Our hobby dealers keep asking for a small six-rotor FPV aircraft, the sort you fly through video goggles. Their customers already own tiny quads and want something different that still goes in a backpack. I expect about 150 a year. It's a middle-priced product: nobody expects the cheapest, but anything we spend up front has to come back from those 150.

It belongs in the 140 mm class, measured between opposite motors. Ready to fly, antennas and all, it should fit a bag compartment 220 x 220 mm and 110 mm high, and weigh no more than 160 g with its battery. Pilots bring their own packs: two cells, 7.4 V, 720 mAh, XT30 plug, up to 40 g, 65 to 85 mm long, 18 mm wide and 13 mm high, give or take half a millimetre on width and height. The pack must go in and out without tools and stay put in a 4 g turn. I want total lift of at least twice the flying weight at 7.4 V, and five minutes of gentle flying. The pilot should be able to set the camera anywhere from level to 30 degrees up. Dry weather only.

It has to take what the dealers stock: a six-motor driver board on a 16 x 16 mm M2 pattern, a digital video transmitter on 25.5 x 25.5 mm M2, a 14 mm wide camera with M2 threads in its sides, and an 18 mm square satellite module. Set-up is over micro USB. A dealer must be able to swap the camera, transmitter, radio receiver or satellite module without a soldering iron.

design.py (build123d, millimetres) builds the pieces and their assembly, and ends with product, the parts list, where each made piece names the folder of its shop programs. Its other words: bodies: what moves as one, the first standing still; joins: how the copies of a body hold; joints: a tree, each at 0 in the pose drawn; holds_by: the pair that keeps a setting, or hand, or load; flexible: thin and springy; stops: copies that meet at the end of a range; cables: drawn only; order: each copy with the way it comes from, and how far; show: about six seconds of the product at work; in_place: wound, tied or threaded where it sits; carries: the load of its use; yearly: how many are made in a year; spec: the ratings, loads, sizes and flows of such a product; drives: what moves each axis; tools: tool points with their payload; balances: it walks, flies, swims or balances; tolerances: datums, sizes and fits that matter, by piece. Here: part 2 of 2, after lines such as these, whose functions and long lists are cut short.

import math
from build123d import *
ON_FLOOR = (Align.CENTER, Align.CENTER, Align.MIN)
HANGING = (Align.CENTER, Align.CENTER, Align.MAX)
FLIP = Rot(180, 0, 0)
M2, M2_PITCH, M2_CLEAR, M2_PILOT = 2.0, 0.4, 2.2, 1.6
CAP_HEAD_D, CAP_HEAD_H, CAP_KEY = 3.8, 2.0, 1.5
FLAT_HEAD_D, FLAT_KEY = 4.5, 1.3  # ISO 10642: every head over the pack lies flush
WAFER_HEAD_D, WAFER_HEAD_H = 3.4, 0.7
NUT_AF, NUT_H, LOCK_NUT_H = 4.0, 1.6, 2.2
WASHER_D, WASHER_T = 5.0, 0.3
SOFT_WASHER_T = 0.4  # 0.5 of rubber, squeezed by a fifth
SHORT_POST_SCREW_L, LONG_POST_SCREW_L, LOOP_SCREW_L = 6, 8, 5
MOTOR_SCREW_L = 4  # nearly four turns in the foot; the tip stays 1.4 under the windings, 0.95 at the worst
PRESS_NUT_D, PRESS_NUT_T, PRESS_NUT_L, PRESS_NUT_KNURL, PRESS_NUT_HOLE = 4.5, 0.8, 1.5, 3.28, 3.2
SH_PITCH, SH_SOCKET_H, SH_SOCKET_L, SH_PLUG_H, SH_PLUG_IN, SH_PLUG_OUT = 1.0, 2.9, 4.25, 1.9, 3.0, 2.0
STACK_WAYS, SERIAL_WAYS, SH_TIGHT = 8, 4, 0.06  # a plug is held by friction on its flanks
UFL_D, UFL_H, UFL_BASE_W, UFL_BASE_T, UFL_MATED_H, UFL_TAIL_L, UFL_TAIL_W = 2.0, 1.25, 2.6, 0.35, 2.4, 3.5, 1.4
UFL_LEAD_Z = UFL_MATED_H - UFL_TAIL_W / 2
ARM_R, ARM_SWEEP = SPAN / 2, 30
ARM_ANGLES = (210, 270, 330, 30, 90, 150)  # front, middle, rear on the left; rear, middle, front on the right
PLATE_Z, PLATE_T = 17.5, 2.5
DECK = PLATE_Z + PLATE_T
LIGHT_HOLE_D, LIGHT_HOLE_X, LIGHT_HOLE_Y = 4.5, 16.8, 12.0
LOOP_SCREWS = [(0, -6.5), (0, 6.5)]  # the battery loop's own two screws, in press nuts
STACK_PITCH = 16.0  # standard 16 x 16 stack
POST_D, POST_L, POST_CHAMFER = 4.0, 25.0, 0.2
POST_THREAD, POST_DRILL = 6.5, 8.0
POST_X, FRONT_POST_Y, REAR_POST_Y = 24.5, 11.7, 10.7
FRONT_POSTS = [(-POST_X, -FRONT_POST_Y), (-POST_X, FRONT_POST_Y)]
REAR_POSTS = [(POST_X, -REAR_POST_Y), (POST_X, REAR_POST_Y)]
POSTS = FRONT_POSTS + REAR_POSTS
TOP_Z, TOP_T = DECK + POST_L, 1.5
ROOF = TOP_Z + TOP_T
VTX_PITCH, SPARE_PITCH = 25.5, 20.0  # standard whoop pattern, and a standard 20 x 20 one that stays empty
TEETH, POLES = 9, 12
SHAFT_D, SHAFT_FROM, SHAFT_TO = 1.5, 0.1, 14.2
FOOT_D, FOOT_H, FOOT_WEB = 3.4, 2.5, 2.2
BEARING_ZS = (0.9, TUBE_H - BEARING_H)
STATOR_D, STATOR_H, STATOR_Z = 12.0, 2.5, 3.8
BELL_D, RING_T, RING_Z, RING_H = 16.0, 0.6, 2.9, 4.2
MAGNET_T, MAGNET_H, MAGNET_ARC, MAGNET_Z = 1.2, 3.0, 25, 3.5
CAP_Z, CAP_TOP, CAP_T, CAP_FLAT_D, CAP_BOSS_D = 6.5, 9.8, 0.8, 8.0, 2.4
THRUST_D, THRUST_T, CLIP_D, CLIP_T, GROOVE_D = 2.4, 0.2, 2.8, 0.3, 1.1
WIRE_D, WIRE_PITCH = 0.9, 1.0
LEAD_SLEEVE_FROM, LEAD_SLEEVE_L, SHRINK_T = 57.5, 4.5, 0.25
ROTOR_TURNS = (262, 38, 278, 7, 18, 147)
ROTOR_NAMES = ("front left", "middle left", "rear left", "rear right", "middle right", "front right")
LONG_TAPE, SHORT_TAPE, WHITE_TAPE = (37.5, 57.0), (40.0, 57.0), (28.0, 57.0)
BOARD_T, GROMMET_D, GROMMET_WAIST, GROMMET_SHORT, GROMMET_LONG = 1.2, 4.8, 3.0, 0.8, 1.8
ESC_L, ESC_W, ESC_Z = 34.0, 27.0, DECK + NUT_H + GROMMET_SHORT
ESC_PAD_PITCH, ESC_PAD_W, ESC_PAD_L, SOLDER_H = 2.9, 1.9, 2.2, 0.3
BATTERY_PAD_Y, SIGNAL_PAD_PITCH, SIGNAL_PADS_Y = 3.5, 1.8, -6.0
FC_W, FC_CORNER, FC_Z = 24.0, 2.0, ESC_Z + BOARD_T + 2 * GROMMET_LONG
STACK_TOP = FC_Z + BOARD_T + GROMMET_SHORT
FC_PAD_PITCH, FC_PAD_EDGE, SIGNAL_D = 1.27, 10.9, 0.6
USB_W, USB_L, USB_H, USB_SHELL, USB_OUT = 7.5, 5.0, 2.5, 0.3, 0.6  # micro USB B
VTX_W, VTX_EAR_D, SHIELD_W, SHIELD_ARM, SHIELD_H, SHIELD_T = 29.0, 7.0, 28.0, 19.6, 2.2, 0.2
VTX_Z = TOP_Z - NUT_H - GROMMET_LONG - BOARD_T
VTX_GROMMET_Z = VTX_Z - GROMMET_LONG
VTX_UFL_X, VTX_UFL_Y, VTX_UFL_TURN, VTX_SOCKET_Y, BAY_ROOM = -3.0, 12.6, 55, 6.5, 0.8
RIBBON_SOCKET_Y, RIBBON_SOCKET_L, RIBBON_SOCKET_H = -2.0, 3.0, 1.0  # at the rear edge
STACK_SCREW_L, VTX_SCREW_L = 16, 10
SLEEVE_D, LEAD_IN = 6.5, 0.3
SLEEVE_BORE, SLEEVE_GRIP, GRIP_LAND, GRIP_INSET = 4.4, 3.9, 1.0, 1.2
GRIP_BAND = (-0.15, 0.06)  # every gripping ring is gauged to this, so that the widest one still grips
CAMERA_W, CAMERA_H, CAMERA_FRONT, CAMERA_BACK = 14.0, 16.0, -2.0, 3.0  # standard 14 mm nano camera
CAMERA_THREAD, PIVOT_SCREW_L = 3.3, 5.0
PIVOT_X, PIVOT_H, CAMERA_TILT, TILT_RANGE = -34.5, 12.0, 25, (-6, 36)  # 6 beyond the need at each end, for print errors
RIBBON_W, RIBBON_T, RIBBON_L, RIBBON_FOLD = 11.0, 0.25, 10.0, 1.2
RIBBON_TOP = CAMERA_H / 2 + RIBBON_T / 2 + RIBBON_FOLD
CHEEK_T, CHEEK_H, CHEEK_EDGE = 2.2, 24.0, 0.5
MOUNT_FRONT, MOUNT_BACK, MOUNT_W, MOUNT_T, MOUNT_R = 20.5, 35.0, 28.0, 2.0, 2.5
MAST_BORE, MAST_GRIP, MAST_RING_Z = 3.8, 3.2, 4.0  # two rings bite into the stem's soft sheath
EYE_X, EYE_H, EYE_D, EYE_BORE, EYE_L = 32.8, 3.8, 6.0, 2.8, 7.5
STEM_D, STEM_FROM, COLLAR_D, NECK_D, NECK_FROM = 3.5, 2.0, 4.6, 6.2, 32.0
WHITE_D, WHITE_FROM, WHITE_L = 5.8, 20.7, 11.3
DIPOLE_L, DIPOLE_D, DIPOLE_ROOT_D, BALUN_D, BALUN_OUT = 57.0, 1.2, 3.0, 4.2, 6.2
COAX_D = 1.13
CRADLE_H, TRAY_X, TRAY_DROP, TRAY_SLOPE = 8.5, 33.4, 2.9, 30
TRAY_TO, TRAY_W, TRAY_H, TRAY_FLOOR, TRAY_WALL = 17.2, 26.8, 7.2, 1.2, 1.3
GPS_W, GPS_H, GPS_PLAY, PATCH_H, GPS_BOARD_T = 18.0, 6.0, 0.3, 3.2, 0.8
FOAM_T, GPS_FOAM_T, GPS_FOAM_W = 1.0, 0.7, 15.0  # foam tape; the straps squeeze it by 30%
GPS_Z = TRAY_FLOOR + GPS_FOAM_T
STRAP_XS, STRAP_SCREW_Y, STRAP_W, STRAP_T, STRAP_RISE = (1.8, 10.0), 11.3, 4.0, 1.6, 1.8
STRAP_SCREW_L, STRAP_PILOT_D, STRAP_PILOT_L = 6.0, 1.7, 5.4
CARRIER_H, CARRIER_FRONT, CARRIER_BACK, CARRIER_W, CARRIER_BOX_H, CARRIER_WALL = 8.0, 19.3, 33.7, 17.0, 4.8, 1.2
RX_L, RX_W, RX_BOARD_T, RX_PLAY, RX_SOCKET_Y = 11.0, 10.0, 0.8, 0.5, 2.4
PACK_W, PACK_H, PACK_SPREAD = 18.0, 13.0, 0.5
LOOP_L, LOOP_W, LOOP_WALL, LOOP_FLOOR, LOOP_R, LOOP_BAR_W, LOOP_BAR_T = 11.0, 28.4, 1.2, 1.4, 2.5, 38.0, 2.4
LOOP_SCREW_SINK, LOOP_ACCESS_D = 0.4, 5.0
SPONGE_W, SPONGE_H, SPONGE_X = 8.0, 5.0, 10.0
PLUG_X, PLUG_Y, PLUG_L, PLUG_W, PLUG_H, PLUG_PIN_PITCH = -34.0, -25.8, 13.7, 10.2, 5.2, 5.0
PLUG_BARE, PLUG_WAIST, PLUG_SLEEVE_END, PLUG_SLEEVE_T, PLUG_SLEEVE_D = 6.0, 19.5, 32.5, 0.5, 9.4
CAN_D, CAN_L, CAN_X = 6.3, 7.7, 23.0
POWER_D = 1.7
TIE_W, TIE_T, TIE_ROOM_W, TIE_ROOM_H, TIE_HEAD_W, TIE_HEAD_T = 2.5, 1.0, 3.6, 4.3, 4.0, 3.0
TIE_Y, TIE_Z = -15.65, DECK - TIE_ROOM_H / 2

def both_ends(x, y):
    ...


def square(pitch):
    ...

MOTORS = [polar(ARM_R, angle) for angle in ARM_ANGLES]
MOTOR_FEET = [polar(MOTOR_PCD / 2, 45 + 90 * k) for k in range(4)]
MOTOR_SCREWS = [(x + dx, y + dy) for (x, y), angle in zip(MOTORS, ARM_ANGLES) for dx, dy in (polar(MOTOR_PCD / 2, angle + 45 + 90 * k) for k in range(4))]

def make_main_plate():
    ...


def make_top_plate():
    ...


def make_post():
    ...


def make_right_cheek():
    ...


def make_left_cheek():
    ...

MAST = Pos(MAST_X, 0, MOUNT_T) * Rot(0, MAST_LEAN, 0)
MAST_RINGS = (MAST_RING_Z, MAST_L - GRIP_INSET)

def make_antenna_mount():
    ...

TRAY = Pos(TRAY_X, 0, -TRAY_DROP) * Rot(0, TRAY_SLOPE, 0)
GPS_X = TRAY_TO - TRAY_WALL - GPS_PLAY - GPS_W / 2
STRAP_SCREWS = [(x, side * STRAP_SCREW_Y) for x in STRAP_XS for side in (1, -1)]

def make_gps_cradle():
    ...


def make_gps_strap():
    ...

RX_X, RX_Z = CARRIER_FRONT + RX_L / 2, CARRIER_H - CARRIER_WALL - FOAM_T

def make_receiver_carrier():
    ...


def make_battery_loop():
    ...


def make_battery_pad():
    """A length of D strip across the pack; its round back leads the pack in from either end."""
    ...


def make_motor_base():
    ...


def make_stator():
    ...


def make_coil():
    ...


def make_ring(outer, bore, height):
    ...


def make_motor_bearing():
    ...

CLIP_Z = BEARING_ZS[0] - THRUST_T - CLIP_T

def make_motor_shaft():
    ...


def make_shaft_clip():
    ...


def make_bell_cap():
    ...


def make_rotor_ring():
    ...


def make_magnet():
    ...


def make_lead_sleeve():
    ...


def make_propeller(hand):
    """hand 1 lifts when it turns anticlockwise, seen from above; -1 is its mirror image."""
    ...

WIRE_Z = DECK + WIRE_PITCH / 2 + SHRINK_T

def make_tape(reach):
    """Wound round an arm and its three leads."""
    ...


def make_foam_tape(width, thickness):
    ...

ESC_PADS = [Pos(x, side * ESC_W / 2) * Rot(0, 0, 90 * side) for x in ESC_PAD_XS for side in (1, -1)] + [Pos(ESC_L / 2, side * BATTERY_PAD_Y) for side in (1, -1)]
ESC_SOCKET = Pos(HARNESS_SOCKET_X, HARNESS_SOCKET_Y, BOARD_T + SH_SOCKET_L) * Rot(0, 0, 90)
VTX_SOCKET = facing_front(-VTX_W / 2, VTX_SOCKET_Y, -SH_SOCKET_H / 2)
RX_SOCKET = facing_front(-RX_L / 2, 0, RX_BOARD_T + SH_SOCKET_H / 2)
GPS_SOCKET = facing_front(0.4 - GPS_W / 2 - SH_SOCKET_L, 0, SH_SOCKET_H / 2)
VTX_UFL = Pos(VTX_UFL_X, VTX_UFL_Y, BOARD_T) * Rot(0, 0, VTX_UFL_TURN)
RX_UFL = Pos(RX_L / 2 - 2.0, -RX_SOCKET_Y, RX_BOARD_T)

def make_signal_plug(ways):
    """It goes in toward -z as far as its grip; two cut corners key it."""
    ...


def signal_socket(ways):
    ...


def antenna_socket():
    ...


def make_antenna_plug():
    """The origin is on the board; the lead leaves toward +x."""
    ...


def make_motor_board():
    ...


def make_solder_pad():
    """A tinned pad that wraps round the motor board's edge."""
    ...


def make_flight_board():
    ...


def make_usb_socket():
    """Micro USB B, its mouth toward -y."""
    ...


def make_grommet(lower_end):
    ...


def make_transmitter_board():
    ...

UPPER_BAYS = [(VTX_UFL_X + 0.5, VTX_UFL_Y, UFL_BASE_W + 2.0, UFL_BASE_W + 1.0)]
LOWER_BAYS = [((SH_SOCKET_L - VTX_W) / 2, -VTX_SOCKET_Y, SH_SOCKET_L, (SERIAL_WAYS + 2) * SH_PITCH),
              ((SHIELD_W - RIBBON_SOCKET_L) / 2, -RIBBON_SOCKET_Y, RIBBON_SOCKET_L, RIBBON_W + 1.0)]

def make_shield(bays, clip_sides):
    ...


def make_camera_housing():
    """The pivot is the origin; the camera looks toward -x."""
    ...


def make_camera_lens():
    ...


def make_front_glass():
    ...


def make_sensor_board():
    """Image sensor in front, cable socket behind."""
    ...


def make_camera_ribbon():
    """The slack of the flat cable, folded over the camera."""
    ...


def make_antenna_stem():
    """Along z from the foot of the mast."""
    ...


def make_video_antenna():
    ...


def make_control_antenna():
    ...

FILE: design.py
def make_receiver():
    """Radio chip and two sockets."""
    socket, coaxial = signal_socket(SERIAL_WAYS), antenna_socket()
    with BuildPart() as receiver:
        Box(RX_L, RX_W, RX_BOARD_T, align=ON_FLOOR)
        with Locations((RX_L / 4, RX_W / 4, RX_BOARD_T)):
            Box(4.0, 4.0, 0.9, align=ON_FLOOR)
        with Locations(RX_SOCKET):
            add(socket)
        with Locations(RX_UFL):
            add(coaxial)
    return receiver.part


def make_gps_board():
    shield, socket = GPS_H - PATCH_H - GPS_BOARD_T, signal_socket(SERIAL_WAYS)
    with BuildPart() as board:
        Box(GPS_W - 1.6, GPS_W - 1.6, shield, align=ON_FLOOR)
        with Locations((0, 0, shield)):
            Box(GPS_W, GPS_W, GPS_BOARD_T, align=ON_FLOOR)
        with Locations(GPS_SOCKET):
            add(socket)
    return board.part


def make_gps_patch():
    with BuildPart() as patch:
        with BuildSketch():
            RectangleRounded(GPS_W - 1.0, GPS_W - 1.0, 1.5)
        extrude(amount=PATCH_H)
        with Locations((0.8, 0, PATCH_H)):  # the feed pin
            Cylinder(1.0, 0.4, align=ON_FLOOR)
    return patch.part


def plug_section(grow):
    """XT30: a rectangle with two corners cut off, which keys the poles."""
    with BuildSketch() as section:
        Rectangle(PLUG_W, PLUG_H)
        chamfer(section.vertices().group_by(Axis.X)[0], 1.3)
        if grow:
            offset(amount=grow)
    return section.sketch


def make_power_plug():
    outside, hollow = plug_section(0), plug_section(-0.6)
    with BuildPart() as plug:
        with BuildSketch(Plane.YZ):
            add(outside)
        extrude(amount=PLUG_L)
        with BuildSketch(Plane.YZ):
            add(hollow)
        extrude(amount=PLUG_BARE, mode=Mode.SUBTRACT)
        with BuildSketch(Plane.YZ.offset(1.0)):  # the two pins, which end in solder cups
            with GridLocations(PLUG_PIN_PITCH, 0, 2, 1):
                Circle(1.0)
        extrude(amount=PLUG_L + 1.0)
    return plug.part


PLUG_Z = PLUG_H / 2 + PLUG_SLEEVE_T
SLEEVE_LIFT = PLUG_SLEEVE_D / 2 - PLUG_Z


def make_plug_sleeve():
    grip, outside = plug_section(0), plug_section(PLUG_SLEEVE_T)

    def shrunk(wall):
        with BuildPart() as cone:
            with BuildSketch(Plane.YZ.offset(PLUG_L)):
                RectangleRounded(PLUG_W + 2 * wall, PLUG_H + 2 * wall, 0.9 + wall)
            with BuildSketch(Plane.YZ.offset(PLUG_WAIST)):
                with Locations((0, SLEEVE_LIFT)):
                    width = PLUG_SLEEVE_D - 2 * (PLUG_SLEEVE_T - wall)
                    RectangleRounded(width, width, width / 2 - 0.3)
            loft()
            extrude(cone.faces().sort_by(Axis.X)[-1], amount=PLUG_SLEEVE_END - PLUG_WAIST)
        return cone.part

    skin, room = shrunk(PLUG_SLEEVE_T), shrunk(0)
    with BuildPart() as sleeve:
        with BuildSketch(Plane.YZ.offset(PLUG_BARE)):
            add(outside)
            add(grip, mode=Mode.SUBTRACT)
        extrude(amount=PLUG_L - PLUG_BARE)
        add(skin)
        add(room, mode=Mode.SUBTRACT)
    return sleeve.part


def make_capacitor():
    with BuildPart() as can:
        with BuildSketch(Plane.YZ):
            Circle(CAN_D / 2)
        extrude(amount=CAN_L)
        fillet(can.edges().filter_by(GeomType.CIRCLE), 0.4)
    return can.part


def make_lead_tie():
    """Its head lies outside the plate's edge."""
    with BuildPart() as tie:
        with BuildSketch(Plane.YZ):
            RectangleRounded(TIE_ROOM_W + 2 * TIE_T, TIE_ROOM_H + 2 * TIE_T, 0.9 * TIE_T)
            Rectangle(TIE_ROOM_W, TIE_ROOM_H, mode=Mode.SUBTRACT)
        extrude(amount=TIE_W / 2, both=True)
        with Locations((0, -TIE_ROOM_W / 2 - TIE_T, 0)):
            Box(TIE_HEAD_W, TIE_HEAD_T, TIE_HEAD_W, align=(Align.CENTER, Align.MAX, Align.CENTER))
    return tie.part


# ---------------------------------------------------------------- screws

def make_cap_screw(length):
    with BuildPart() as screw:
        Cylinder(CAP_HEAD_D / 2, CAP_HEAD_H, align=ON_FLOOR)
        Cylinder(M2 / 2, length, align=HANGING)
        rims = screw.edges().filter_by(GeomType.CIRCLE).sort_by(Axis.Z)
        chamfer([rims[0], rims[-1]], 0.2)
        with BuildSketch(Plane.XY.offset(CAP_HEAD_H)):
            RegularPolygon(CAP_KEY / 2, 6, major_radius=False)
        extrude(amount=-1.1, mode=Mode.SUBTRACT)
    return screw.part


def make_cross_screw(length, head_d, head_h):
    with BuildPart() as screw:
        Cylinder(head_d / 2, head_h, align=ON_FLOOR)
        fillet(screw.edges().sort_by(Axis.Z)[-1], head_h / 2)
        Cylinder(M2 / 2, length, align=HANGING)
        chamfer(screw.edges().sort_by(Axis.Z)[0], 0.2)
        with BuildSketch(Plane.XY.offset(head_h)):
            Rectangle(2.0, 0.5)
            Rectangle(0.5, 2.0)
        extrude(amount=-0.7 * head_h, mode=Mode.SUBTRACT)
    return screw.part


def make_flat_screw(length):
    with BuildPart() as screw:
        Cone(M2 / 2, FLAT_HEAD_D / 2, (FLAT_HEAD_D - M2) / 2, align=HANGING)
        Cylinder(M2 / 2, length, align=HANGING)
        chamfer(screw.edges().sort_by(Axis.Z)[0], 0.2)
        with BuildSketch():
            RegularPolygon(FLAT_KEY / 2, 6, major_radius=False)
        extrude(amount=-0.9, mode=Mode.SUBTRACT)
    return screw.part


def make_press_nut():
    # Its flange lies on z = 0; the knurl is drawn plain
    with BuildPart() as nut:
        Cylinder(PRESS_NUT_D / 2, PRESS_NUT_T, align=ON_FLOOR)
        Cylinder(PRESS_NUT_KNURL / 2, PRESS_NUT_L, align=HANGING)
        chamfer(nut.edges().sort_by(Axis.Z)[0], LEAD_IN)
        Hole(M2 / 2)
    return nut.part


def make_nut(locking=False):
    with BuildPart() as nut:
        Cylinder(NUT_AF / math.sqrt(3), NUT_H, align=ON_FLOOR)
        chamfer(nut.edges().filter_by(GeomType.CIRCLE), 0.28)
        with BuildSketch():
            RegularPolygon(NUT_AF / 2, 6, major_radius=False)
        extrude(amount=NUT_H, mode=Mode.INTERSECT)
        if locking:  # the collar round the nylon ring
            with Locations((0, 0, NUT_H)):
                Cone(NUT_AF / 2 - 0.1, NUT_AF / 2 - 0.4, LOCK_NUT_H - NUT_H, align=ON_FLOOR)
        Hole(M2 / 2)
    return nut.part


# ---------------------------------------------------------------- places

ARMS = [Rot(0, 0, angle) for angle in ARM_ANGLES]
STATORS = [arm * Pos(ARM_R, 0, DECK) for arm in ARMS]
ROTORS = [Pos(x, y, DECK) * Rot(0, 0, turn) for (x, y), turn in zip(MOTORS, ROTOR_TURNS)]
CAMERA = Pos(PIVOT_X, 0, DECK + PIVOT_H) * Rot(0, CAMERA_TILT, 0)
PIVOTS = [CAMERA * Rot(90 * side, 0, 0) * Pos(0, 0, CAMERA_W / 2 + CHEEK_T - SOFT_WASHER_T) for side in (1, -1)]
ON_TRAY = Pos(0, 0, DECK) * TRAY
ON_MAST = Pos(0, 0, ROOF) * MAST
PLUG = Pos(PLUG_X, PLUG_Y, PLUG_Z)
CARRIER_Z = DECK + CRADLE_H
ON_RECEIVER = Pos(RX_X, 0, CARRIER_Z + RX_Z) * FLIP
STACK_PLUG = Pos(0, 0, ESC_Z) * ESC_SOCKET
GPS_PLUG, RX_PLUG, VTX_PLUG = ON_TRAY * Pos(GPS_X, 0, GPS_Z) * GPS_SOCKET, ON_RECEIVER * RX_SOCKET, Pos(0, 0, VTX_Z) * VTX_SOCKET
RX_COAX, VTX_COAX = ON_RECEIVER * RX_UFL, Pos(0, 0, VTX_Z) * VTX_UFL
CAN_DROP = SLEEVE_LIFT - (PLUG_SLEEVE_D - CAN_D) / 2 + PLUG_SLEEVE_T

if __name__ == "__main__":
    post, strap, pad, nut, lock_nut = make_post(), make_gps_strap(), make_solder_pad(), make_nut(), make_nut(locking=True)
    stack_grommet, vtx_grommet = make_grommet(GROMMET_SHORT), make_grommet(GROMMET_LONG)
    base, stator, coil, bearing, lead_sleeve = make_motor_base(), make_stator(), make_coil(), make_motor_bearing(), make_lead_sleeve()
    shaft, cap, ring, magnet, clip = make_motor_shaft(), make_bell_cap(), make_rotor_ring(), make_magnet(), make_shaft_clip()
    thrust_washer, washer, soft_washer = make_ring(THRUST_D, SHAFT_D, THRUST_T), *(make_ring(WASHER_D, M2_CLEAR, t) for t in (WASHER_T, SOFT_WASHER_T))
    ccw, cw, long_tape = make_propeller(1), make_propeller(-1), make_tape(LONG_TAPE)
    motor_screw, short_screw, long_screw, vtx_screw = map(make_cap_screw, (MOTOR_SCREW_L, SHORT_POST_SCREW_L, LONG_POST_SCREW_L, VTX_SCREW_L))
    stack_screw, lower_screw, loop_screw = map(make_flat_screw, (STACK_SCREW_L, LONG_POST_SCREW_L, LOOP_SCREW_L))
    press_nut, battery_pad, serial_plug, antenna_plug = make_press_nut(), make_battery_pad(), make_signal_plug(SERIAL_WAYS), make_antenna_plug()
    pivot_screw, strap_screw = (make_cross_screw(length, WAFER_HEAD_D, WAFER_HEAD_H) for length in (PIVOT_SCREW_L, STRAP_SCREW_L))
    assembly = Compound(children=[
        Pos(0, 0, PLATE_Z) * make_main_plate(),  # Main plate-1
        Pos(0, 0, TOP_Z) * make_top_plate(),  # Top plate-1
        *[Pos(x, y, DECK) * post for x, y in POSTS],  # Post
        *[Pos(x, y, PLATE_Z) * FLIP * lower_screw for x, y in POSTS],  # Lower post screw
        *[Pos(x, y, ROOF + MOUNT_T) * long_screw for x, y in REAR_POSTS],  # Long post screw
        *[Pos(x, y, ROOF + WASHER_T) * short_screw for x, y in FRONT_POSTS],  # Short post screw
        *[Pos(x, y, ROOF) * washer for x, y in FRONT_POSTS],  # Washer
        Pos(0, 0, 0) * make_battery_loop(),  # Battery loop-1
        *[Pos(x, y, DECK) * press_nut for x, y in LOOP_SCREWS],  # Press nut
        *[Pos(x, y, PLATE_Z - LOOP_BAR_T + LOOP_SCREW_SINK) * FLIP * loop_screw for x, y in LOOP_SCREWS],  # Loop screw
        *[Pos(x, y, PLATE_Z) * FLIP * battery_pad for x, y in both_ends(SPONGE_X, 0)],  # Battery pad
        *[at * base for at in STATORS],  # Motor base
        *[at * Pos(0, 0, STATOR_Z) * stator for at in STATORS],  # Stator
        *[at * Rot(0, 0, 360 * k / TEETH) * Pos(0, 0, STATOR_Z + STATOR_H / 2) * coil for at in STATORS for k in range(TEETH)],  # Coil
        *[at * Pos(0, 0, z) * bearing for at in STATORS for z in BEARING_ZS],  # Motor bearing
        *[arm * Pos(LEAD_SLEEVE_FROM, 0, WIRE_Z) * lead_sleeve for arm in ARMS],  # Lead sleeve
        *[at * shaft for at in ROTORS],  # Motor shaft
        *[at * cap for at in ROTORS],  # Bell cap
        *[at * Pos(0, 0, RING_Z) * ring for at in ROTORS],  # Rotor ring
        *[at * Rot(0, 0, 360 * k / POLES) * Pos(0, 0, MAGNET_Z) * magnet for at in ROTORS for k in range(POLES)],  # Magnet
        *[at * Pos(0, 0, CLIP_Z + CLIP_T) * thrust_washer for at in ROTORS],  # Thrust washer
        *[at * Pos(0, 0, CLIP_Z) * clip for at in ROTORS],  # Shaft clip
        *[Pos(x, y, PLATE_Z) * FLIP * motor_screw for x, y in MOTOR_SCREWS],  # Motor screw
        *[at * Pos(0, 0, CAP_TOP) * ccw for at in ROTORS[0::2]],  # Anticlockwise propeller
        *[at * Pos(0, 0, CAP_TOP) * cw for at in ROTORS[1::2]],  # Clockwise propeller
        *[ARMS[k] * Pos(0, 0, PLATE_Z) * long_tape for k in (0, 2, 3, 5)],  # Arm tape
        ARMS[1] * Pos(0, 0, PLATE_Z) * make_tape(SHORT_TAPE),  # Left arm tape-1
        ARMS[4] * Pos(0, 0, PLATE_Z) * make_tape(WHITE_TAPE),  # Right arm tape-1
        *[Pos(x, y, PLATE_Z) * FLIP * stack_screw for x, y in square(STACK_PITCH)],  # Stack screw
        Pos(0, 0, ESC_Z) * make_motor_board(),  # Motor board-1
        *[Pos(0, 0, ESC_Z) * at * pad for at in ESC_PADS],  # Solder pad
        Pos(0, 0, FC_Z) * make_flight_board(),  # Flight board-1
        Pos(0, -FC_W / 2 - USB_OUT, FC_Z + BOARD_T) * make_usb_socket(),  # USB socket-1
        *[Pos(x, y, DECK) * nut for x, y in square(STACK_PITCH)],  # Nut
        *[Pos(x, y) * at * stack_grommet for at in (Pos(0, 0, DECK + NUT_H), Pos(0, 0, STACK_TOP) * FLIP) for x, y in square(STACK_PITCH)],  # Stack grommet
        *[Pos(x, y, STACK_TOP) * lock_nut for x, y in square(STACK_PITCH)],  # Lock nut
        Pos(0, 0, VTX_Z) * make_transmitter_board(),  # Transmitter board-1
        Pos(0, 0, VTX_Z + BOARD_T) * make_shield(UPPER_BAYS, (0, 180, 270)),  # Upper shield-1
        Pos(0, 0, VTX_Z) * FLIP * make_shield(LOWER_BAYS, (90, 180, 270)),  # Lower shield-1
        *[Pos(x, y, VTX_GROMMET_Z) * vtx_grommet for x, y in square(VTX_PITCH)],  # Transmitter grommet
        *[Pos(x, y, VTX_GROMMET_Z) * FLIP * vtx_screw for x, y in square(VTX_PITCH)],  # Transmitter screw
        *[Pos(x, y, z) * nut for z in (TOP_Z - NUT_H, ROOF) for x, y in square(VTX_PITCH)],  # Nut
        Pos(0, 0, DECK) * make_left_cheek(),  # Left cheek-1
        Pos(0, 0, DECK) * make_right_cheek(),  # Right cheek-1
        CAMERA * make_camera_housing(),  # Camera housing-1
        CAMERA * make_camera_lens(),  # Camera lens-1
        CAMERA * make_front_glass(),  # Front glass-1
        CAMERA * make_sensor_board(),  # Sensor board-1
        CAMERA * make_camera_ribbon(),  # Camera ribbon-1
        *[at * soft_washer for at in PIVOTS],  # Friction washer
        *[at * Pos(0, 0, SOFT_WASHER_T) * pivot_screw for at in PIVOTS],  # Pivot screw
        Pos(0, 0, DECK) * make_gps_cradle(),  # GPS cradle-1
        ON_TRAY * Pos(GPS_X, 0, TRAY_FLOOR) * make_foam_tape(GPS_FOAM_W, GPS_FOAM_T),  # GPS tape-1
        ON_TRAY * Pos(GPS_X, 0, GPS_Z) * make_gps_board(),  # GPS board-1
        ON_TRAY * Pos(GPS_X, 0, GPS_Z + GPS_H - PATCH_H) * make_gps_patch(),  # GPS patch-1
        *[ON_TRAY * Pos(x, 0, TRAY_H) * strap for x in STRAP_XS],  # GPS strap
        *[ON_TRAY * Pos(x, y, TRAY_H + STRAP_T) * strap_screw for x, y in STRAP_SCREWS],  # Strap screw
        Pos(0, 0, CARRIER_Z) * make_receiver_carrier(),  # Receiver carrier-1
        Pos(RX_X, 0, CARRIER_Z + RX_Z) * make_foam_tape(RX_W, FOAM_T),  # Receiver tape-1
        ON_RECEIVER * make_receiver(),  # Receiver-1
        STACK_PLUG * make_signal_plug(STACK_WAYS),  # Stack plug-1
        *[at * serial_plug for at in (GPS_PLUG, RX_PLUG, VTX_PLUG)],  # Serial plug
        *[at * antenna_plug for at in (RX_COAX, VTX_COAX)],  # Antenna plug
        Pos(0, 0, ROOF) * make_antenna_mount(),  # Antenna mount-1
        ON_MAST * make_antenna_stem(),  # Antenna stem-1
        ON_MAST * make_video_antenna(),  # Video antenna-1
        ON_MAST * Pos(0, 0, WHITE_FROM) * make_ring(WHITE_D, COLLAR_D, WHITE_L),  # Antenna sleeve-1
        Pos(EYE_X, 0, ROOF + EYE_H) * make_control_antenna(),  # Control antenna-1
        PLUG * make_power_plug(),  # Power plug-1
        PLUG * make_plug_sleeve(),  # Plug sleeve-1
        PLUG * Pos(CAN_X, 0, CAN_DROP) * make_capacitor(),  # Capacitor-1
        Pos(LIGHT_HOLE_X, TIE_Y, TIE_Z) * make_lead_tie(),  # Lead tie-1
    ])


# ---------------------------------------------------------------- the product

def copies(name, first, last=None):
    return [f"{name}-{k}" for k in range(first, (last or first) + 1)]


def motor_copies(k, parts):
    return [c for name, count in parts for c in copies(name, k * count + 1, (k + 1) * count)]


FIXED_PARTS = (("Motor base", 1), ("Stator", 1), ("Coil", TEETH), ("Motor bearing", 2), ("Lead sleeve", 1))
TURNING_PARTS = (("Motor shaft", 1), ("Bell cap", 1), ("Rotor ring", 1), ("Magnet", POLES), ("Thrust washer", 1), ("Shaft clip", 1))
PROPELLERS = [f"{'Clockwise' if k % 2 else 'Anticlockwise'} propeller-{k // 2 + 1}" for k in range(6)]
CAMERA_PARTS = ["Camera housing-1", "Camera lens-1", "Front glass-1", "Sensor board-1", "Camera ribbon-1"]
UP, DOWN = [0, 0, 1], [0, 0, -1]


def spot(place, x=0, y=0, z=0):
    return [round(v, 3) for v in (place * Pos(x, y, z)).position]


def heading(place, x=0, y=0, z=0):
    return [round(a - b, 4) for a, b in zip((place * Pos(x, y, z)).position, place.position)]


def gauged_rings(d, middles):
    return {"features": [{"at": list(at), "d": d, "size": list(GRIP_BAND)} for at in middles]}


def gauged_sleeves(posts, height):
    return gauged_rings(SLEEVE_GRIP, [(x, y, z) for x, y in posts for z in (GRIP_INSET, height - GRIP_INSET)])


def lead(d, finish, *points):
    return {"d": d, "finish": finish, "through": [["frame", list(at), list(way)] for at, way in points]}


def motor_lead(k, lane):
    """One phase from the winding, through sleeve and tape, to its pad on the motor board."""
    arm, (x, y), pad_z = ARMS[k], MOTORS[k], ESC_Z + BOARD_T + SOLDER_H + WIRE_D / 2
    end, side, across = math.copysign(1, x), math.copysign(1, y), lane * WIRE_PITCH
    inward = heading(arm, -1)
    run = [(spot(arm, ARM_R - 4.0, across, DECK + 2.4), heading(arm, -1, 0, -0.9)), (spot(arm, LEAD_SLEEVE_FROM + LEAD_SLEEVE_L, across, WIRE_Z), inward), (spot(arm, 50, across, WIRE_Z), inward)]
    pad_y = side * (ESC_W / 2 - ESC_PAD_L / 2)
    if abs(x) < 1:
        run += [(spot(arm, 24, across, WIRE_Z), inward), ((-side * lane * ESC_PAD_PITCH, side * (ESC_W / 2 + 0.8), pad_z), inward), ((-side * lane * ESC_PAD_PITCH, pad_y, pad_z), inward)]
    else:
        out = lane * end * side  # the outer lane goes to the inner pad
        pad_x = end * (3 - out) * ESC_PAD_PITCH
        run += [(spot(arm, LONG_TAPE[0] - 0.5, across, WIRE_Z), inward), ((end * POST_X, side * (16.8 + out * WIRE_PITCH), WIRE_Z + 0.8), (-end, -side * 0.12, 0.25)), ((pad_x, pad_y, pad_z), (-end, -side * 0.8, 0))]
    return lead(WIRE_D, "black silicone", *run)


def battery_lead(side, finish):
    """From its solder cup over the capacitor, through the tie, close under the plate to clear the pack, and up through the tail bay to the motor board."""
    over, under = SLEEVE_LIFT + 3.1, PLATE_Z - POWER_D / 2 - 0.05
    return lead(POWER_D, finish, (spot(PLUG, PLUG_L + 2.0, side * PLUG_PIN_PITCH / 2), (1, 0, 0.6)), (spot(PLUG, CAN_X + 0.5, side, over), X_WAY), (spot(PLUG, PLUG_SLEEVE_END, side, over), X_WAY),
                ((7.0 - 0.8 * side, PLUG_Y + 5.1 + 0.8 * side, 12.2), (1, 0.9, 0.8)), *(((LIGHT_HOLE_X + dx, TIE_Y + 0.88 * side, under), X_WAY) for dx in (-1.5, 1.5)),
                *(((24.0 - side, y, under), (0, 1, 0)) for y in (-9.5, -6.9)), ((23.4 - 0.8 * side, 2.7 * side - 0.3, DECK + 0.5), (-0.3, 0, 1)),
                ((ESC_L / 2 - 1.0, side * BATTERY_PAD_Y, ESC_TOP + SOLDER_H + POWER_D / 2 + 0.2), (-1, 0, -0.1)))


def harness(finishes, plug, *points):
    """Wires side by side, from their holes in the flight board to a plug; each point is (place, way, the step from wire to wire)."""
    end = spot(plug, z=SH_PLUG_OUT), heading(plug, z=-1), [math.copysign(v, points[-1][2][1]) for v in heading(plug, SH_PITCH)]
    return [lead(SIGNAL_D, finish, *(([a + (n - (len(finishes) - 1) / 2) * s for a, s in zip(at, step)], way) for at, way, step in (*points, end))) for n, finish in enumerate(finishes)]


SERIAL = ("red silicone", "black silicone", "yellow silicone", "green silicone")
FC_TOP, ESC_TOP = FC_Z + BOARD_T, ESC_Z + BOARD_T
SHIELD_Z = VTX_Z - SHIELD_H
X_WAY, AHEAD = (1, 0, 0), (-1, 0, 0)
ROW_X, ROW_Y, BUNDLE = (FC_PAD_PITCH, 0, 0), (0, FC_PAD_PITCH, 0), (0, 0.7, 0)

MOTOR = "brushless outrunner motor 1202.5, wound for 5200 rpm/V, 9N12P, 2S, 3.2 A peak"
ESC = "six-in-one brushless motor driver 20 A, 2S to 4S, 16 x 16 mounting"
VTX = "digital video transmitter, whoop format, 5.8 GHz 200 mW, 1S to 3S, 5 W"
CAM = "digital nano FPV camera, 14 mm, 720p60, with its flat cable"
GPS = "GPS module 18 x 18 with patch antenna, 5 V 50 mA"
AERIAL = "video antenna 5.8 GHz, circular, with U.FL lead"
PIGTAIL = "XT30 battery lead 15 A (30 A peak), 20 AWG, sleeved, with capacitor 220 uF 16 V"
PLATE_STOCK = "3K carbon fibre laminate"
CARBON = {"material": "phenolic laminate", "finish": "#1b1c1e plastic"}
SOFT_MOUNT = {"material": "PA12", "finish": "#1596cc plastic"}
HEAT_SHRINK = {"material": "rubber", "finish": "black rubber"}
BLACK, BRIGHT, PATCHED = "blackened steel", "stainless steel 304", "with nylon thread lock patch"
thread = lambda male, pitch, start, end: {"male": male, "d": M2, "pitch": pitch, "from": list(start), "to": list(end)}

product = {
    "name": "CA-HEX 140 FPV hexacopter",
    "yearly": 150,
    "pieces": {
        "Main plate": {"folder": "main_plate", **CARBON},
        "Top plate": {"folder": "top_plate", **CARBON},
        "Post": {"folder": "post", "material": "aluminium 7075-T6", "finish": "aluminium",
                 "threads": [thread(False, M2_PITCH, (0, 0, 0), (0, 0, POST_THREAD)), thread(False, M2_PITCH, (0, 0, POST_L), (0, 0, POST_L - POST_THREAD))]},
        "Left cheek": {"folder": "left_cheek", **SOFT_MOUNT},
        "Right cheek": {"folder": "right_cheek", **SOFT_MOUNT},
        "Antenna mount": {"folder": "antenna_mount", **SOFT_MOUNT},
        "GPS cradle": {"folder": "gps_cradle", **SOFT_MOUNT},
        "GPS strap": {"folder": "gps_strap", **SOFT_MOUNT},
        "Receiver carrier": {"folder": "receiver_carrier", **SOFT_MOUNT},
        "Battery loop": {"folder": "battery_loop", **SOFT_MOUNT},
        "Flight board": {"folder": "flight_board", "material": "FR4", "finish": "black plastic"},  # loaded with its firmware and tested before it is fitted
        "USB socket": {"bought": "micro USB B socket, surface mount", "finish": BRIGHT, "grams": 0.2},
        "Motor base": {"bought": MOTOR, "material": "aluminium 7075-T6", "finish": "#a01830 paint", "grams": 0.55,
                       "threads": [thread(False, M2_PITCH, (x, y, 0), (x, y, FOOT_H)) for x, y in MOTOR_FEET]},
        "Stator": {"bought": MOTOR, "material": "electrical steel M270-35A", "finish": "dark grey paint", "grams": 0.75},
        "Coil": {"bought": MOTOR, "material": "copper", "finish": "copper", "grams": 0.08},
        "Motor bearing": {"bought": MOTOR, "material": "bearing steel 100Cr6", "finish": BRIGHT, "grams": 0.12},
        "Motor shaft": {"bought": MOTOR, "material": "stainless steel 420", "finish": BRIGHT, "grams": 0.19},
        "Bell cap": {"bought": MOTOR, "material": "aluminium 7075-T6", "finish": "#8e2016 paint", "grams": 0.3},
        "Rotor ring": {"bought": MOTOR, "material": "mild steel S235", "finish": "black paint", "grams": 0.9},
        "Magnet": {"bought": MOTOR, "finish": "nickel", "grams": 0.07},
        "Thrust washer": {"bought": MOTOR, "material": "brass C260", "finish": "brass", "grams": 0.005},
        "Shaft clip": {"bought": MOTOR, "material": "spring steel", "finish": BLACK, "grams": 0.01},
        "Lead sleeve": {"bought": MOTOR, **HEAT_SHRINK, "grams": 0.02},
        "Anticlockwise propeller": {"bought": "propeller 2 inch, three blades, 1.5 bore, anticlockwise", "material": "PC", "finish": "#bfe80c plastic", "grams": 0.88},
        "Clockwise propeller": {"bought": "propeller 2 inch, three blades, 1.5 bore, clockwise", "material": "PC", "finish": "#bfe80c plastic", "grams": 0.88},
        "Arm tape": {"bought": "PVC tape 15 mm, black, 60 long", "material": "PVC", "finish": "black plastic", "grams": 0.12, "flexible": True},
        "Left arm tape": {"bought": "PVC tape 15 mm, black, 50 long", "material": "PVC", "finish": "black plastic", "grams": 0.1, "flexible": True},
        "Right arm tape": {"bought": "PVC tape 15 mm, white, 85 long", "material": "PVC", "finish": "white plastic", "grams": 0.17, "flexible": True},
        "Motor board": {"bought": ESC, "finish": "black plastic", "grams": 4.6},
        "Solder pad": {"bought": ESC, "finish": "#b08a62 paint", "grams": 0.02},
        "Stack grommet": {"bought": "silicone grommet M2, 4 long", "material": "silicone", "finish": "black rubber", "grams": 0.05},
        "Transmitter grommet": {"bought": "silicone grommet M2, 5.2 long", "material": "silicone", "finish": "black rubber", "grams": 0.07},
        "GPS tape": {"bought": "double-sided foam tape 1 mm, 15 x 15", "material": "foam", "finish": "black rubber", "grams": 0.05},
        "Receiver tape": {"bought": "double-sided foam tape 1 mm, 10 x 10", "material": "foam", "finish": "black rubber", "grams": 0.02},
        "Transmitter board": {"bought": VTX, "finish": "#6f6c48 plastic", "grams": 3.6},
        "Upper shield": {"bought": VTX, "material": "nickel silver", "finish": "nickel", "grams": 1.2},
        "Lower shield": {"bought": VTX, "material": "nickel silver", "finish": "nickel", "grams": 1.2},
        "Camera housing": {"bought": CAM, "finish": "black plastic", "grams": 0.7,
                           "threads": [thread(False, M2_PITCH, (0, side * CAMERA_W / 2, 0), (0, side * (CAMERA_W / 2 - CAMERA_THREAD), 0)) for side in (1, -1)]},
        "Camera lens": {"bought": CAM, "finish": "black plastic", "grams": 0.9},
        "Front glass": {"bought": CAM, "material": "glass", "finish": "#20242e plastic", "grams": 0.1},
        "Sensor board": {"bought": CAM, "finish": "black plastic", "grams": 0.5},
        "Camera ribbon": {"bought": CAM, "finish": "#a9abb0 plastic", "grams": 0.3},
        "GPS board": {"bought": GPS, "finish": "#4a4a38 plastic", "grams": 1.4},
        "GPS patch": {"bought": GPS, "finish": "#a89a84 plastic", "grams": 3.5},
        "Receiver": {"bought": "2.4 GHz control receiver with JST SH and U.FL sockets, 5 V 100 mA", "finish": "black plastic", "grams": 0.6},
        "Stack plug": {"bought": "JST SH plug, 8 ways, with crimped 30 AWG leads", "finish": "white plastic", "grams": 0.15},
        "Serial plug": {"bought": "JST SH plug, 4 ways, with crimped 30 AWG leads", "finish": "white plastic", "grams": 0.08},
        "Antenna plug": {"bought": "U.FL plug, crimped on an antenna's lead", "finish": "brass", "grams": 0.04},
        "Battery pad": {"bought": f"self-adhesive EPDM sponge D strip {SPONGE_W:g} x {SPONGE_H:g}, 60 kPa at 25%, {PACK_W:g} long", "material": "foam", "finish": "black rubber", "grams": 0.1},
        "Video antenna": {"bought": AERIAL, "finish": "black plastic", "grams": 1.6},
        "Antenna stem": {"bought": AERIAL, **HEAT_SHRINK, "grams": 0.7},
        "Antenna sleeve": {"bought": AERIAL, "finish": "white plastic", "grams": 0.1},
        "Control antenna": {"bought": "T antenna 2.4 GHz with U.FL lead", **HEAT_SHRINK, "grams": 0.9},
        "Power plug": {"bought": PIGTAIL, "finish": "#d9952f plastic", "grams": 1.0},
        "Plug sleeve": {"bought": PIGTAIL, "finish": "black rubber", "grams": 0.5},
        "Capacitor": {"bought": PIGTAIL, "finish": "#202848 plastic", "grams": 0.6},
        "Lead tie": {"bought": f"nylon cable tie {TIE_W:g} wide, {TIE_T:g} thick, cut off at its head", "finish": "black plastic", "grams": 0.1, "flexible": True},
        "Motor screw": {"bought": f"ISO4762 M2x{MOTOR_SCREW_L} {PATCHED}", "finish": BLACK},
        "Short post screw": {"bought": f"ISO4762 M2x{SHORT_POST_SCREW_L} {PATCHED}", "finish": BLACK},
        "Long post screw": {"bought": f"ISO4762 M2x{LONG_POST_SCREW_L} {PATCHED}", "finish": BLACK},
        "Transmitter screw": {"bought": f"ISO4762 M2x{VTX_SCREW_L}", "finish": BLACK},
        "Stack screw": {"bought": f"ISO10642 M2x{STACK_SCREW_L} {PATCHED}", "finish": BLACK},
        "Lower post screw": {"bought": f"ISO10642 M2x{LONG_POST_SCREW_L} {PATCHED}", "finish": BLACK},
        "Loop screw": {"bought": f"ISO10642 M2x{LOOP_SCREW_L} {PATCHED}", "finish": BLACK},
        "Press nut": {"bought": "knurled press nut M2 for carbon plate, hole 3.2", "material": "free-cutting steel 11SMnPb30", "finish": "zinc steel", "grams": 0.14,
                      "threads": [thread(False, M2_PITCH, (0, 0, -PRESS_NUT_L), (0, 0, PRESS_NUT_T))]},
        "Pivot screw": {"bought": f"wafer head cross screw M2 x {PIVOT_SCREW_L:g} {PATCHED}", "material": BRIGHT, "finish": BRIGHT, "grams": 0.15,
                        "threads": [thread(True, M2_PITCH, (0, 0, 0), (0, 0, -PIVOT_SCREW_L))]},
        "Strap screw": {"bought": f"wafer head thread-forming cross screw 2 x {STRAP_SCREW_L:g}", "material": BRIGHT, "finish": BRIGHT, "grams": 0.13,
                        "threads": [thread(True, -M2_PITCH, (0, 0, 0), (0, 0, -STRAP_SCREW_L))]},
        "Nut": {"bought": "ISO4032 M2", "finish": BLACK},
        "Lock nut": {"bought": "ISO10511 M2", "finish": BLACK},
        "Washer": {"bought": "ISO7089 M2", "finish": BLACK},
        "Friction washer": {"bought": "rubber washer 2.2 x 5 x 0.5", "material": "rubber EPDM", "finish": "black rubber", "grams": 0.01},  # keeps the cheek pressed on the camera
    },
    "bodies": {
        "frame": ["Main plate-1"],
        **{f"{name} rotor": motor_copies(k, TURNING_PARTS) + [PROPELLERS[k]] for k, name in enumerate(ROTOR_NAMES)},
        "camera": CAMERA_PARTS + copies("Pivot screw", 1, 2) + copies("Friction washer", 1, 2),
    },
    "joins": [
        *[[PROPELLERS[k], f"Motor shaft-{k + 1}", "press"] for k in range(6)],
        ["Left cheek-1", "Post-1", "press"], ["Right cheek-1", "Post-2", "press"],
        *[[mount, post, "press"] for mount in ("GPS cradle-1", "Receiver carrier-1") for post in ("Post-3", "Post-4")],
        ["Antenna stem-1", "Antenna mount-1", "press"], ["Control antenna-1", "Antenna mount-1", "snap"],
        *[["Receiver tape-1", face, "glue"] for face in ("Receiver carrier-1", "Receiver-1")],
        *[["GPS tape-1", face, "glue"] for face in ("GPS cradle-1", "GPS board-1")],
        ["USB socket-1", "Flight board-1", "solder"],
        *[[nut, "Main plate-1", "press"] for nut in copies("Press nut", 1, 2)],
        *[[pad, "Main plate-1", "glue"] for pad in copies("Battery pad", 1, 2)],
        ["Stack plug-1", "Motor board-1", "press"],
        *[[plug, unit, "press"] for plug, unit in zip(copies("Serial plug", 1, 3), ("GPS board-1", "Receiver-1", "Transmitter board-1"))],
        ["Antenna plug-1", "Receiver-1", "press"], ["Antenna plug-2", "Transmitter board-1", "press"],
        *[[tape, "Main plate-1", "glue"] for tape in copies("Arm tape", 1, 4) + ["Left arm tape-1", "Right arm tape-1"]],
        ["Lead tie-1", "Main plate-1", "glue"],
    ],
    "tolerances": {
        "Left cheek": gauged_sleeves(FRONT_POSTS[:1], CHEEK_H),
        "Right cheek": gauged_sleeves(FRONT_POSTS[1:], CHEEK_H),
        "GPS cradle": gauged_sleeves(REAR_POSTS, CRADLE_H),
        "Receiver carrier": gauged_sleeves(REAR_POSTS, CARRIER_H),
        "Antenna mount": gauged_rings(MAST_GRIP, [spot(MAST, z=z) for z in MAST_RINGS]),
    },
    "joints": [
        *[{"name": name, "type": "hinge", "on": "frame", "moves": f"{name} rotor", "at": spot(STATORS[k], z=STATOR_Z), "axis": DOWN if k % 2 else UP} for k, name in enumerate(ROTOR_NAMES)],
        {"name": "camera tilt", "type": "hinge", "on": "frame", "moves": "camera", "at": spot(CAMERA), "axis": [0, 1, 0],
         "range": [angle - CAMERA_TILT for angle in TILT_RANGE], "holds_by": ["Left cheek-1", "Camera housing-1"]},
    ],
    "stops": [{"joint": "camera tilt", "at": angle - CAMERA_TILT, "between": ["Camera housing-1", "Left cheek-1"]} for angle in TILT_RANGE],
    # 1.84 mN m an ampere: 1.8 A steady, 3.2 A peak. The propeller takes that peak near 33,000 rpm and lifts 0.8 N there;
    # the six lift 3.3 times the flying weight on a full pack, and 2.7 times at 7.4 V
    "drives": [{"joint": name, "by": [f"Stator-{k + 1}", f"Rotor ring-{k + 1}"], "rated": 0.0033, "peak": 0.0058, "speed": 198000} for k, name in enumerate(ROTOR_NAMES)],
    "tools": [{"on": "Battery loop-1", "at": [0, 0, LOOP_FLOOR + PACK_H / 2], "payload_kg": 0.04}],
    "carries": [{"on": ["Battery loop-1"], "newtons": 1.6}],  # the pack in a 4 g turn
    "balances": True,  # it flies; it has no legs, and on a slope it rocks from its loop onto the cradle or the motor screws
    # Battery rail, 7.4 V from the two-cell pack through the XT30 plug, 6 A in a hover and 21 A at the most: the motor board, and through
    #   its harness the flight board and the transmitter (0.7 A). The capacitor lies across the plug's pins.
    # Each motor has one 20 A driver on the motor board and three leads along its arm; the drivers brake and read the idle phase.
    #   The winding needs no limit on their output: at full output from a full pack of 8.4 V a motor takes about 3.2 A.
    # 5 V rail, 1 A from the flight board's converter: receiver (0.1 A) and GPS module (0.05 A), each with its serial pair.
    # 3.3 V rail, 0.3 A on the flight board: processor, inertial sensor, barometer and log memory.
    #   On the bench the USB socket feeds this rail through a diode; its data lines cross a TVS array under the socket
    # The camera is fed through its flat cable. A radio switch disarms the drivers, and pulling the plug isolates all.
    # Like all such aircraft it has no fuse and the pack no protection board: the flight board watches the pack's voltage and warns the pilot.
    "cables": [
        *[motor_lead(k, lane) for k in range(6) for lane in (-1, 0, 1)],
        # Battery leads, and the capacitor's legs on the plug's pins
        battery_lead(-1, "red silicone"), battery_lead(1, "black silicone"),
        *[lead(0.5, "tin", (spot(PLUG, PLUG_L + 2.0, side * PLUG_PIN_PITCH / 2), X_WAY), (spot(PLUG, CAN_X, side * 1.25, CAN_DROP), X_WAY)) for side in (1, -1)],
        # Four harnesses are soldered to the flight board before it is fitted; each has a slack loop and ends in a keyed plug
        # Battery rail and six throttle signals, over the front right lock nut to the motor board
        *harness(("red silicone", "black silicone") + ("white silicone",) * 6, STACK_PLUG, ((0, FC_PAD_EDGE, FC_TOP), UP, ROW_X), ((-7.5, 7.7, FC_TOP + 7.0), (-1, -0.5, 0), (0.5, -0.7, 0))),
        # To the transmitter, hanging in the nose bay: it reaches with the roof lifted 25
        *harness(SERIAL[::-1], VTX_PLUG, ((-FC_PAD_EDGE, 0, FC_TOP), UP, ROW_Y), ((-15.0, -3.0, FC_TOP + 3.6), (-1, -0.3, 0), BUNDLE), ((-18.8, -4.0, FC_Z), DOWN, BUNDLE),
                 ((-22.0, -2.0, DECK + 1.5), (-1, 0.5, 0), BUNDLE), ((-24.5, 2.0, FC_Z - 1.0), (0.2, 0.5, 1), BUNDLE), ((-20.2, VTX_SOCKET_Y, VTX_Z - 5.5), UP, BUNDLE)),
        # To the receiver and the GPS module
        *harness(SERIAL, RX_PLUG, ((FC_PAD_EDGE, 2 * FC_PAD_PITCH, FC_TOP), UP, ROW_Y), ((7.5, 2.5, FC_TOP + 3.2), AHEAD, BUNDLE), ((3.5, 2.5, FC_TOP + 3.2), AHEAD, BUNDLE), ((3.5, 2.5, FC_TOP + 8.0), X_WAY, BUNDLE)),
        *harness(SERIAL, GPS_PLUG, ((FC_PAD_EDGE, -2 * FC_PAD_PITCH, FC_TOP), UP, ROW_Y), ((13.6, -5.0, FC_TOP + 4.5), (1, -0.4, 0), BUNDLE), ((16.5, -6.0, FC_TOP + 1.5), (0.3, 0, -1), BUNDLE), ((21.5, -2.5, FC_Z), (1, 0.7, -0.1), BUNDLE)),
        # The camera's flat cable, 80 long, is folded back and forth under the transmitter and reaches with the roof lifted 25; it is 11 wide and given by its thickness
        {"d": RIBBON_T, "finish": "#a9abb0 plastic", "through": [["camera", spot(CAMERA, RIBBON_L, 0, RIBBON_TOP), heading(CAMERA, 1)], *(["frame", [x, RIBBON_SOCKET_Y, z], list(way)] for x, z, way in (
            (-14.0, SHIELD_Z - 4.0, X_WAY), (-2.0, SHIELD_Z - 4.0, X_WAY), (-2.0, SHIELD_Z - 2.2, AHEAD), (-10.0, SHIELD_Z - 2.2, AHEAD), (-10.0, SHIELD_Z - 0.4, X_WAY),
            (SHIELD_W / 2 + 1.0, SHIELD_Z - 0.4, X_WAY), (SHIELD_W / 2 + 1.0, VTX_Z - RIBBON_SOCKET_H / 2, AHEAD), (SHIELD_W / 2, VTX_Z - RIBBON_SOCKET_H / 2, AHEAD)))]},
        # Coaxial leads: from the transmitter round its rear right grommet and up the mast, and from the receiver to the control antenna
        lead(COAX_D, "black rubber", (spot(VTX_COAX, UFL_TAIL_L, 0, UFL_LEAD_Z), heading(VTX_COAX, 1)), ((5.0, 18.0, VTX_Z + 2.2), (1, 0, -0.15)), ((13.0, 18.0, VTX_Z + 0.8), (1, 0, -0.15)), ((17.8, 12.5, VTX_Z), (0, -1, 0)),
             ((18.5, 4.0, VTX_Z), (0.3, -1, 0.2)), (spot(ON_MAST, z=-4.0), heading(ON_MAST, z=1)), (spot(ON_MAST, z=STEM_FROM), heading(ON_MAST, z=1))),
        lead(COAX_D, "black rubber", (spot(RX_COAX, UFL_TAIL_L, 0, UFL_LEAD_Z), X_WAY), (spot(RX_COAX, UFL_TAIL_L + 3.0, 0, UFL_LEAD_Z), X_WAY), ((46.2, 1.2, ROOF - 1.0), (0.1, -0.1, 1)), ((41.5, 0, ROOF + EYE_H), AHEAD), ((EYE_X + BALUN_OUT, 0, ROOF + EYE_H), AHEAD)),
    ],
    # The control antenna hangs on its lead from the receiver until it is snapped into its eyes; the video antenna's plug goes down the mast ahead of its stem
    "order": [
        {"put": ["Main plate-1"]},
        {"put": copies("Press nut", 1, 2), "from": UP, "travel": 5},
        *[{"put": motor_copies(k, FIXED_PARTS + TURNING_PARTS), "from": UP, "travel": 20} for k in range(6)],
        {"put": copies("Motor screw", 1, 24), "from": DOWN, "travel": 10},
        {"put": copies("Stack screw", 1, 4), "from": DOWN, "travel": 20},
        {"put": copies("Nut", 1, 4), "from": UP, "travel": 16},
        {"group": "driver", "steps": [{"put": ["Motor board-1", *copies("Solder pad", 1, 20)]}, {"put": copies("Stack grommet", 1, 4), "from": UP, "travel": 8}]},
        {"put": ["@driver"], "from": UP, "travel": 20},
        {"put": ["Power plug-1", "Plug sleeve-1", "Capacitor-1"], "from": [0, -1, 0], "travel": 60},
        {"put": copies("Arm tape", 1, 4) + ["Left arm tape-1", "Right arm tape-1"], "in_place": "wound"},
        {"group": "controller", "steps": [{"put": ["Flight board-1"]}, {"put": ["USB socket-1"], "from": UP, "travel": 5}, {"put": copies("Stack grommet", 5, 8), "from": UP, "travel": 8}]},
        {"put": ["@controller"], "from": UP, "travel": 15},
        {"put": copies("Lock nut", 1, 4), "from": UP, "travel": 8},
        {"put": ["Stack plug-1"], "from": UP, "travel": 5},
        {"put": copies("Post", 1, 4), "from": UP, "travel": 20},
        {"put": copies("Lower post screw", 1, 4), "from": DOWN, "travel": 12},
        {"put": ["Lead tie-1"], "in_place": "wound"},  # after the post screws, one of which a lead crosses
        {"group": "gps", "steps": [
            {"put": ["GPS cradle-1"]},
            {"put": ["GPS tape-1"], "from": heading(ON_TRAY, z=1), "travel": 10},
            {"put": ["GPS board-1", "GPS patch-1"], "from": heading(ON_TRAY, z=1), "travel": 15},
            {"put": copies("GPS strap", 1, 2), "from": heading(ON_TRAY, z=1), "travel": 10},
            {"put": copies("Strap screw", 1, 4), "from": heading(ON_TRAY, z=1), "travel": 10}]},
        {"put": ["@gps"], "from": UP, "travel": 40},
        {"put": ["Serial plug-1"], "from": heading(GPS_PLUG, z=1), "travel": 4},
        {"group": "radio", "steps": [{"put": ["Receiver carrier-1"]}, *[{"put": [name], "from": DOWN, "travel": 10} for name in ("Receiver tape-1", "Receiver-1", "Antenna plug-1")]]},
        {"put": ["@radio"], "from": UP, "travel": 25},
        {"put": ["Serial plug-2"], "from": heading(RX_PLUG, z=1), "travel": 4},
        {"group": "nose", "steps": [
            {"put": CAMERA_PARTS},
            *[{"put": [name], "from": [0, side, 0], "travel": 10} for side, names in ((-1, ("Left cheek-1", "Friction washer-1", "Pivot screw-1")), (1, ("Right cheek-1", "Friction washer-2", "Pivot screw-2"))) for name in names]]},
        {"put": ["@nose"], "from": UP, "travel": 30},
        {"group": "roof", "steps": [
            {"put": ["Transmitter board-1", "Upper shield-1", "Lower shield-1"]},
            {"put": copies("Transmitter grommet", 1, 4), "from": UP, "travel": 8},
            {"put": copies("Transmitter screw", 1, 4), "from": DOWN, "travel": 14},
            {"put": copies("Nut", 5, 8), "from": UP, "travel": 8},
            {"put": ["Top plate-1"], "from": UP, "travel": 8},
            {"put": copies("Nut", 9, 12), "from": UP, "travel": 8},
            {"put": ["Serial plug-3"], "from": heading(VTX_PLUG, z=1), "travel": 4}]},  # with the camera's cable, while the roof is held over the posts
        {"put": ["@roof"], "from": UP, "travel": 15},
        {"put": copies("Washer", 1, 2), "from": UP, "travel": 5},
        {"put": copies("Short post screw", 1, 2), "from": UP, "travel": 10},
        {"put": ["Antenna mount-1"], "from": UP, "travel": 10},
        {"put": copies("Long post screw", 1, 2), "from": UP, "travel": 12},
        {"put": ["Control antenna-1"], "from": DOWN, "travel": 8},
        {"put": ["Antenna stem-1", "Video antenna-1", "Antenna sleeve-1"], "from": heading(ON_MAST, z=1), "travel": 20},
        {"put": ["Antenna plug-2"], "from": UP, "travel": 8},
        {"put": ["Battery loop-1"], "from": DOWN, "travel": 10},
        {"put": copies("Loop screw", 1, 2), "from": DOWN, "travel": 25},
        {"put": copies("Battery pad", 1, 2), "from": DOWN, "travel": 10},
        {"put": PROPELLERS, "from": UP, "travel": 10},
    ],
    "show": [
        {"move": {"camera tilt": -25}, "seconds": 0.7},
        {"move": {"camera tilt": 10}, "seconds": 0.8},
        {"move": {"camera tilt": 0, **{name: 360 for name in ROTOR_NAMES}}, "seconds": 1.2},
        {"move": {name: 3240 for name in ROTOR_NAMES}, "seconds": 3.3, "steady": True},
    ],
    "spec": {
        "grams": 95,
        "volts": 7.4,
        "mates": [["Main plate-1", f"holes {STACK_PITCH:g}"], ["Top plate-1", f"holes {VTX_PITCH:g}"]],
        "loads": [*[{"on": f"Motor base-{k + 1}", "newtons": 0.9, "way": UP} for k in range(6)],  # full thrust
                  {"on": "Battery loop-1", "newtons": 21, "way": DOWN, "at": [0, 0, LOOP_FLOOR]},  # the pads on the thickest pack
                  {"on": "Battery loop-1", "newtons": 27, "way": list(X_WAY), "at": [0, 0, LOOP_FLOOR]}],  # that pack pushed in
    },
}
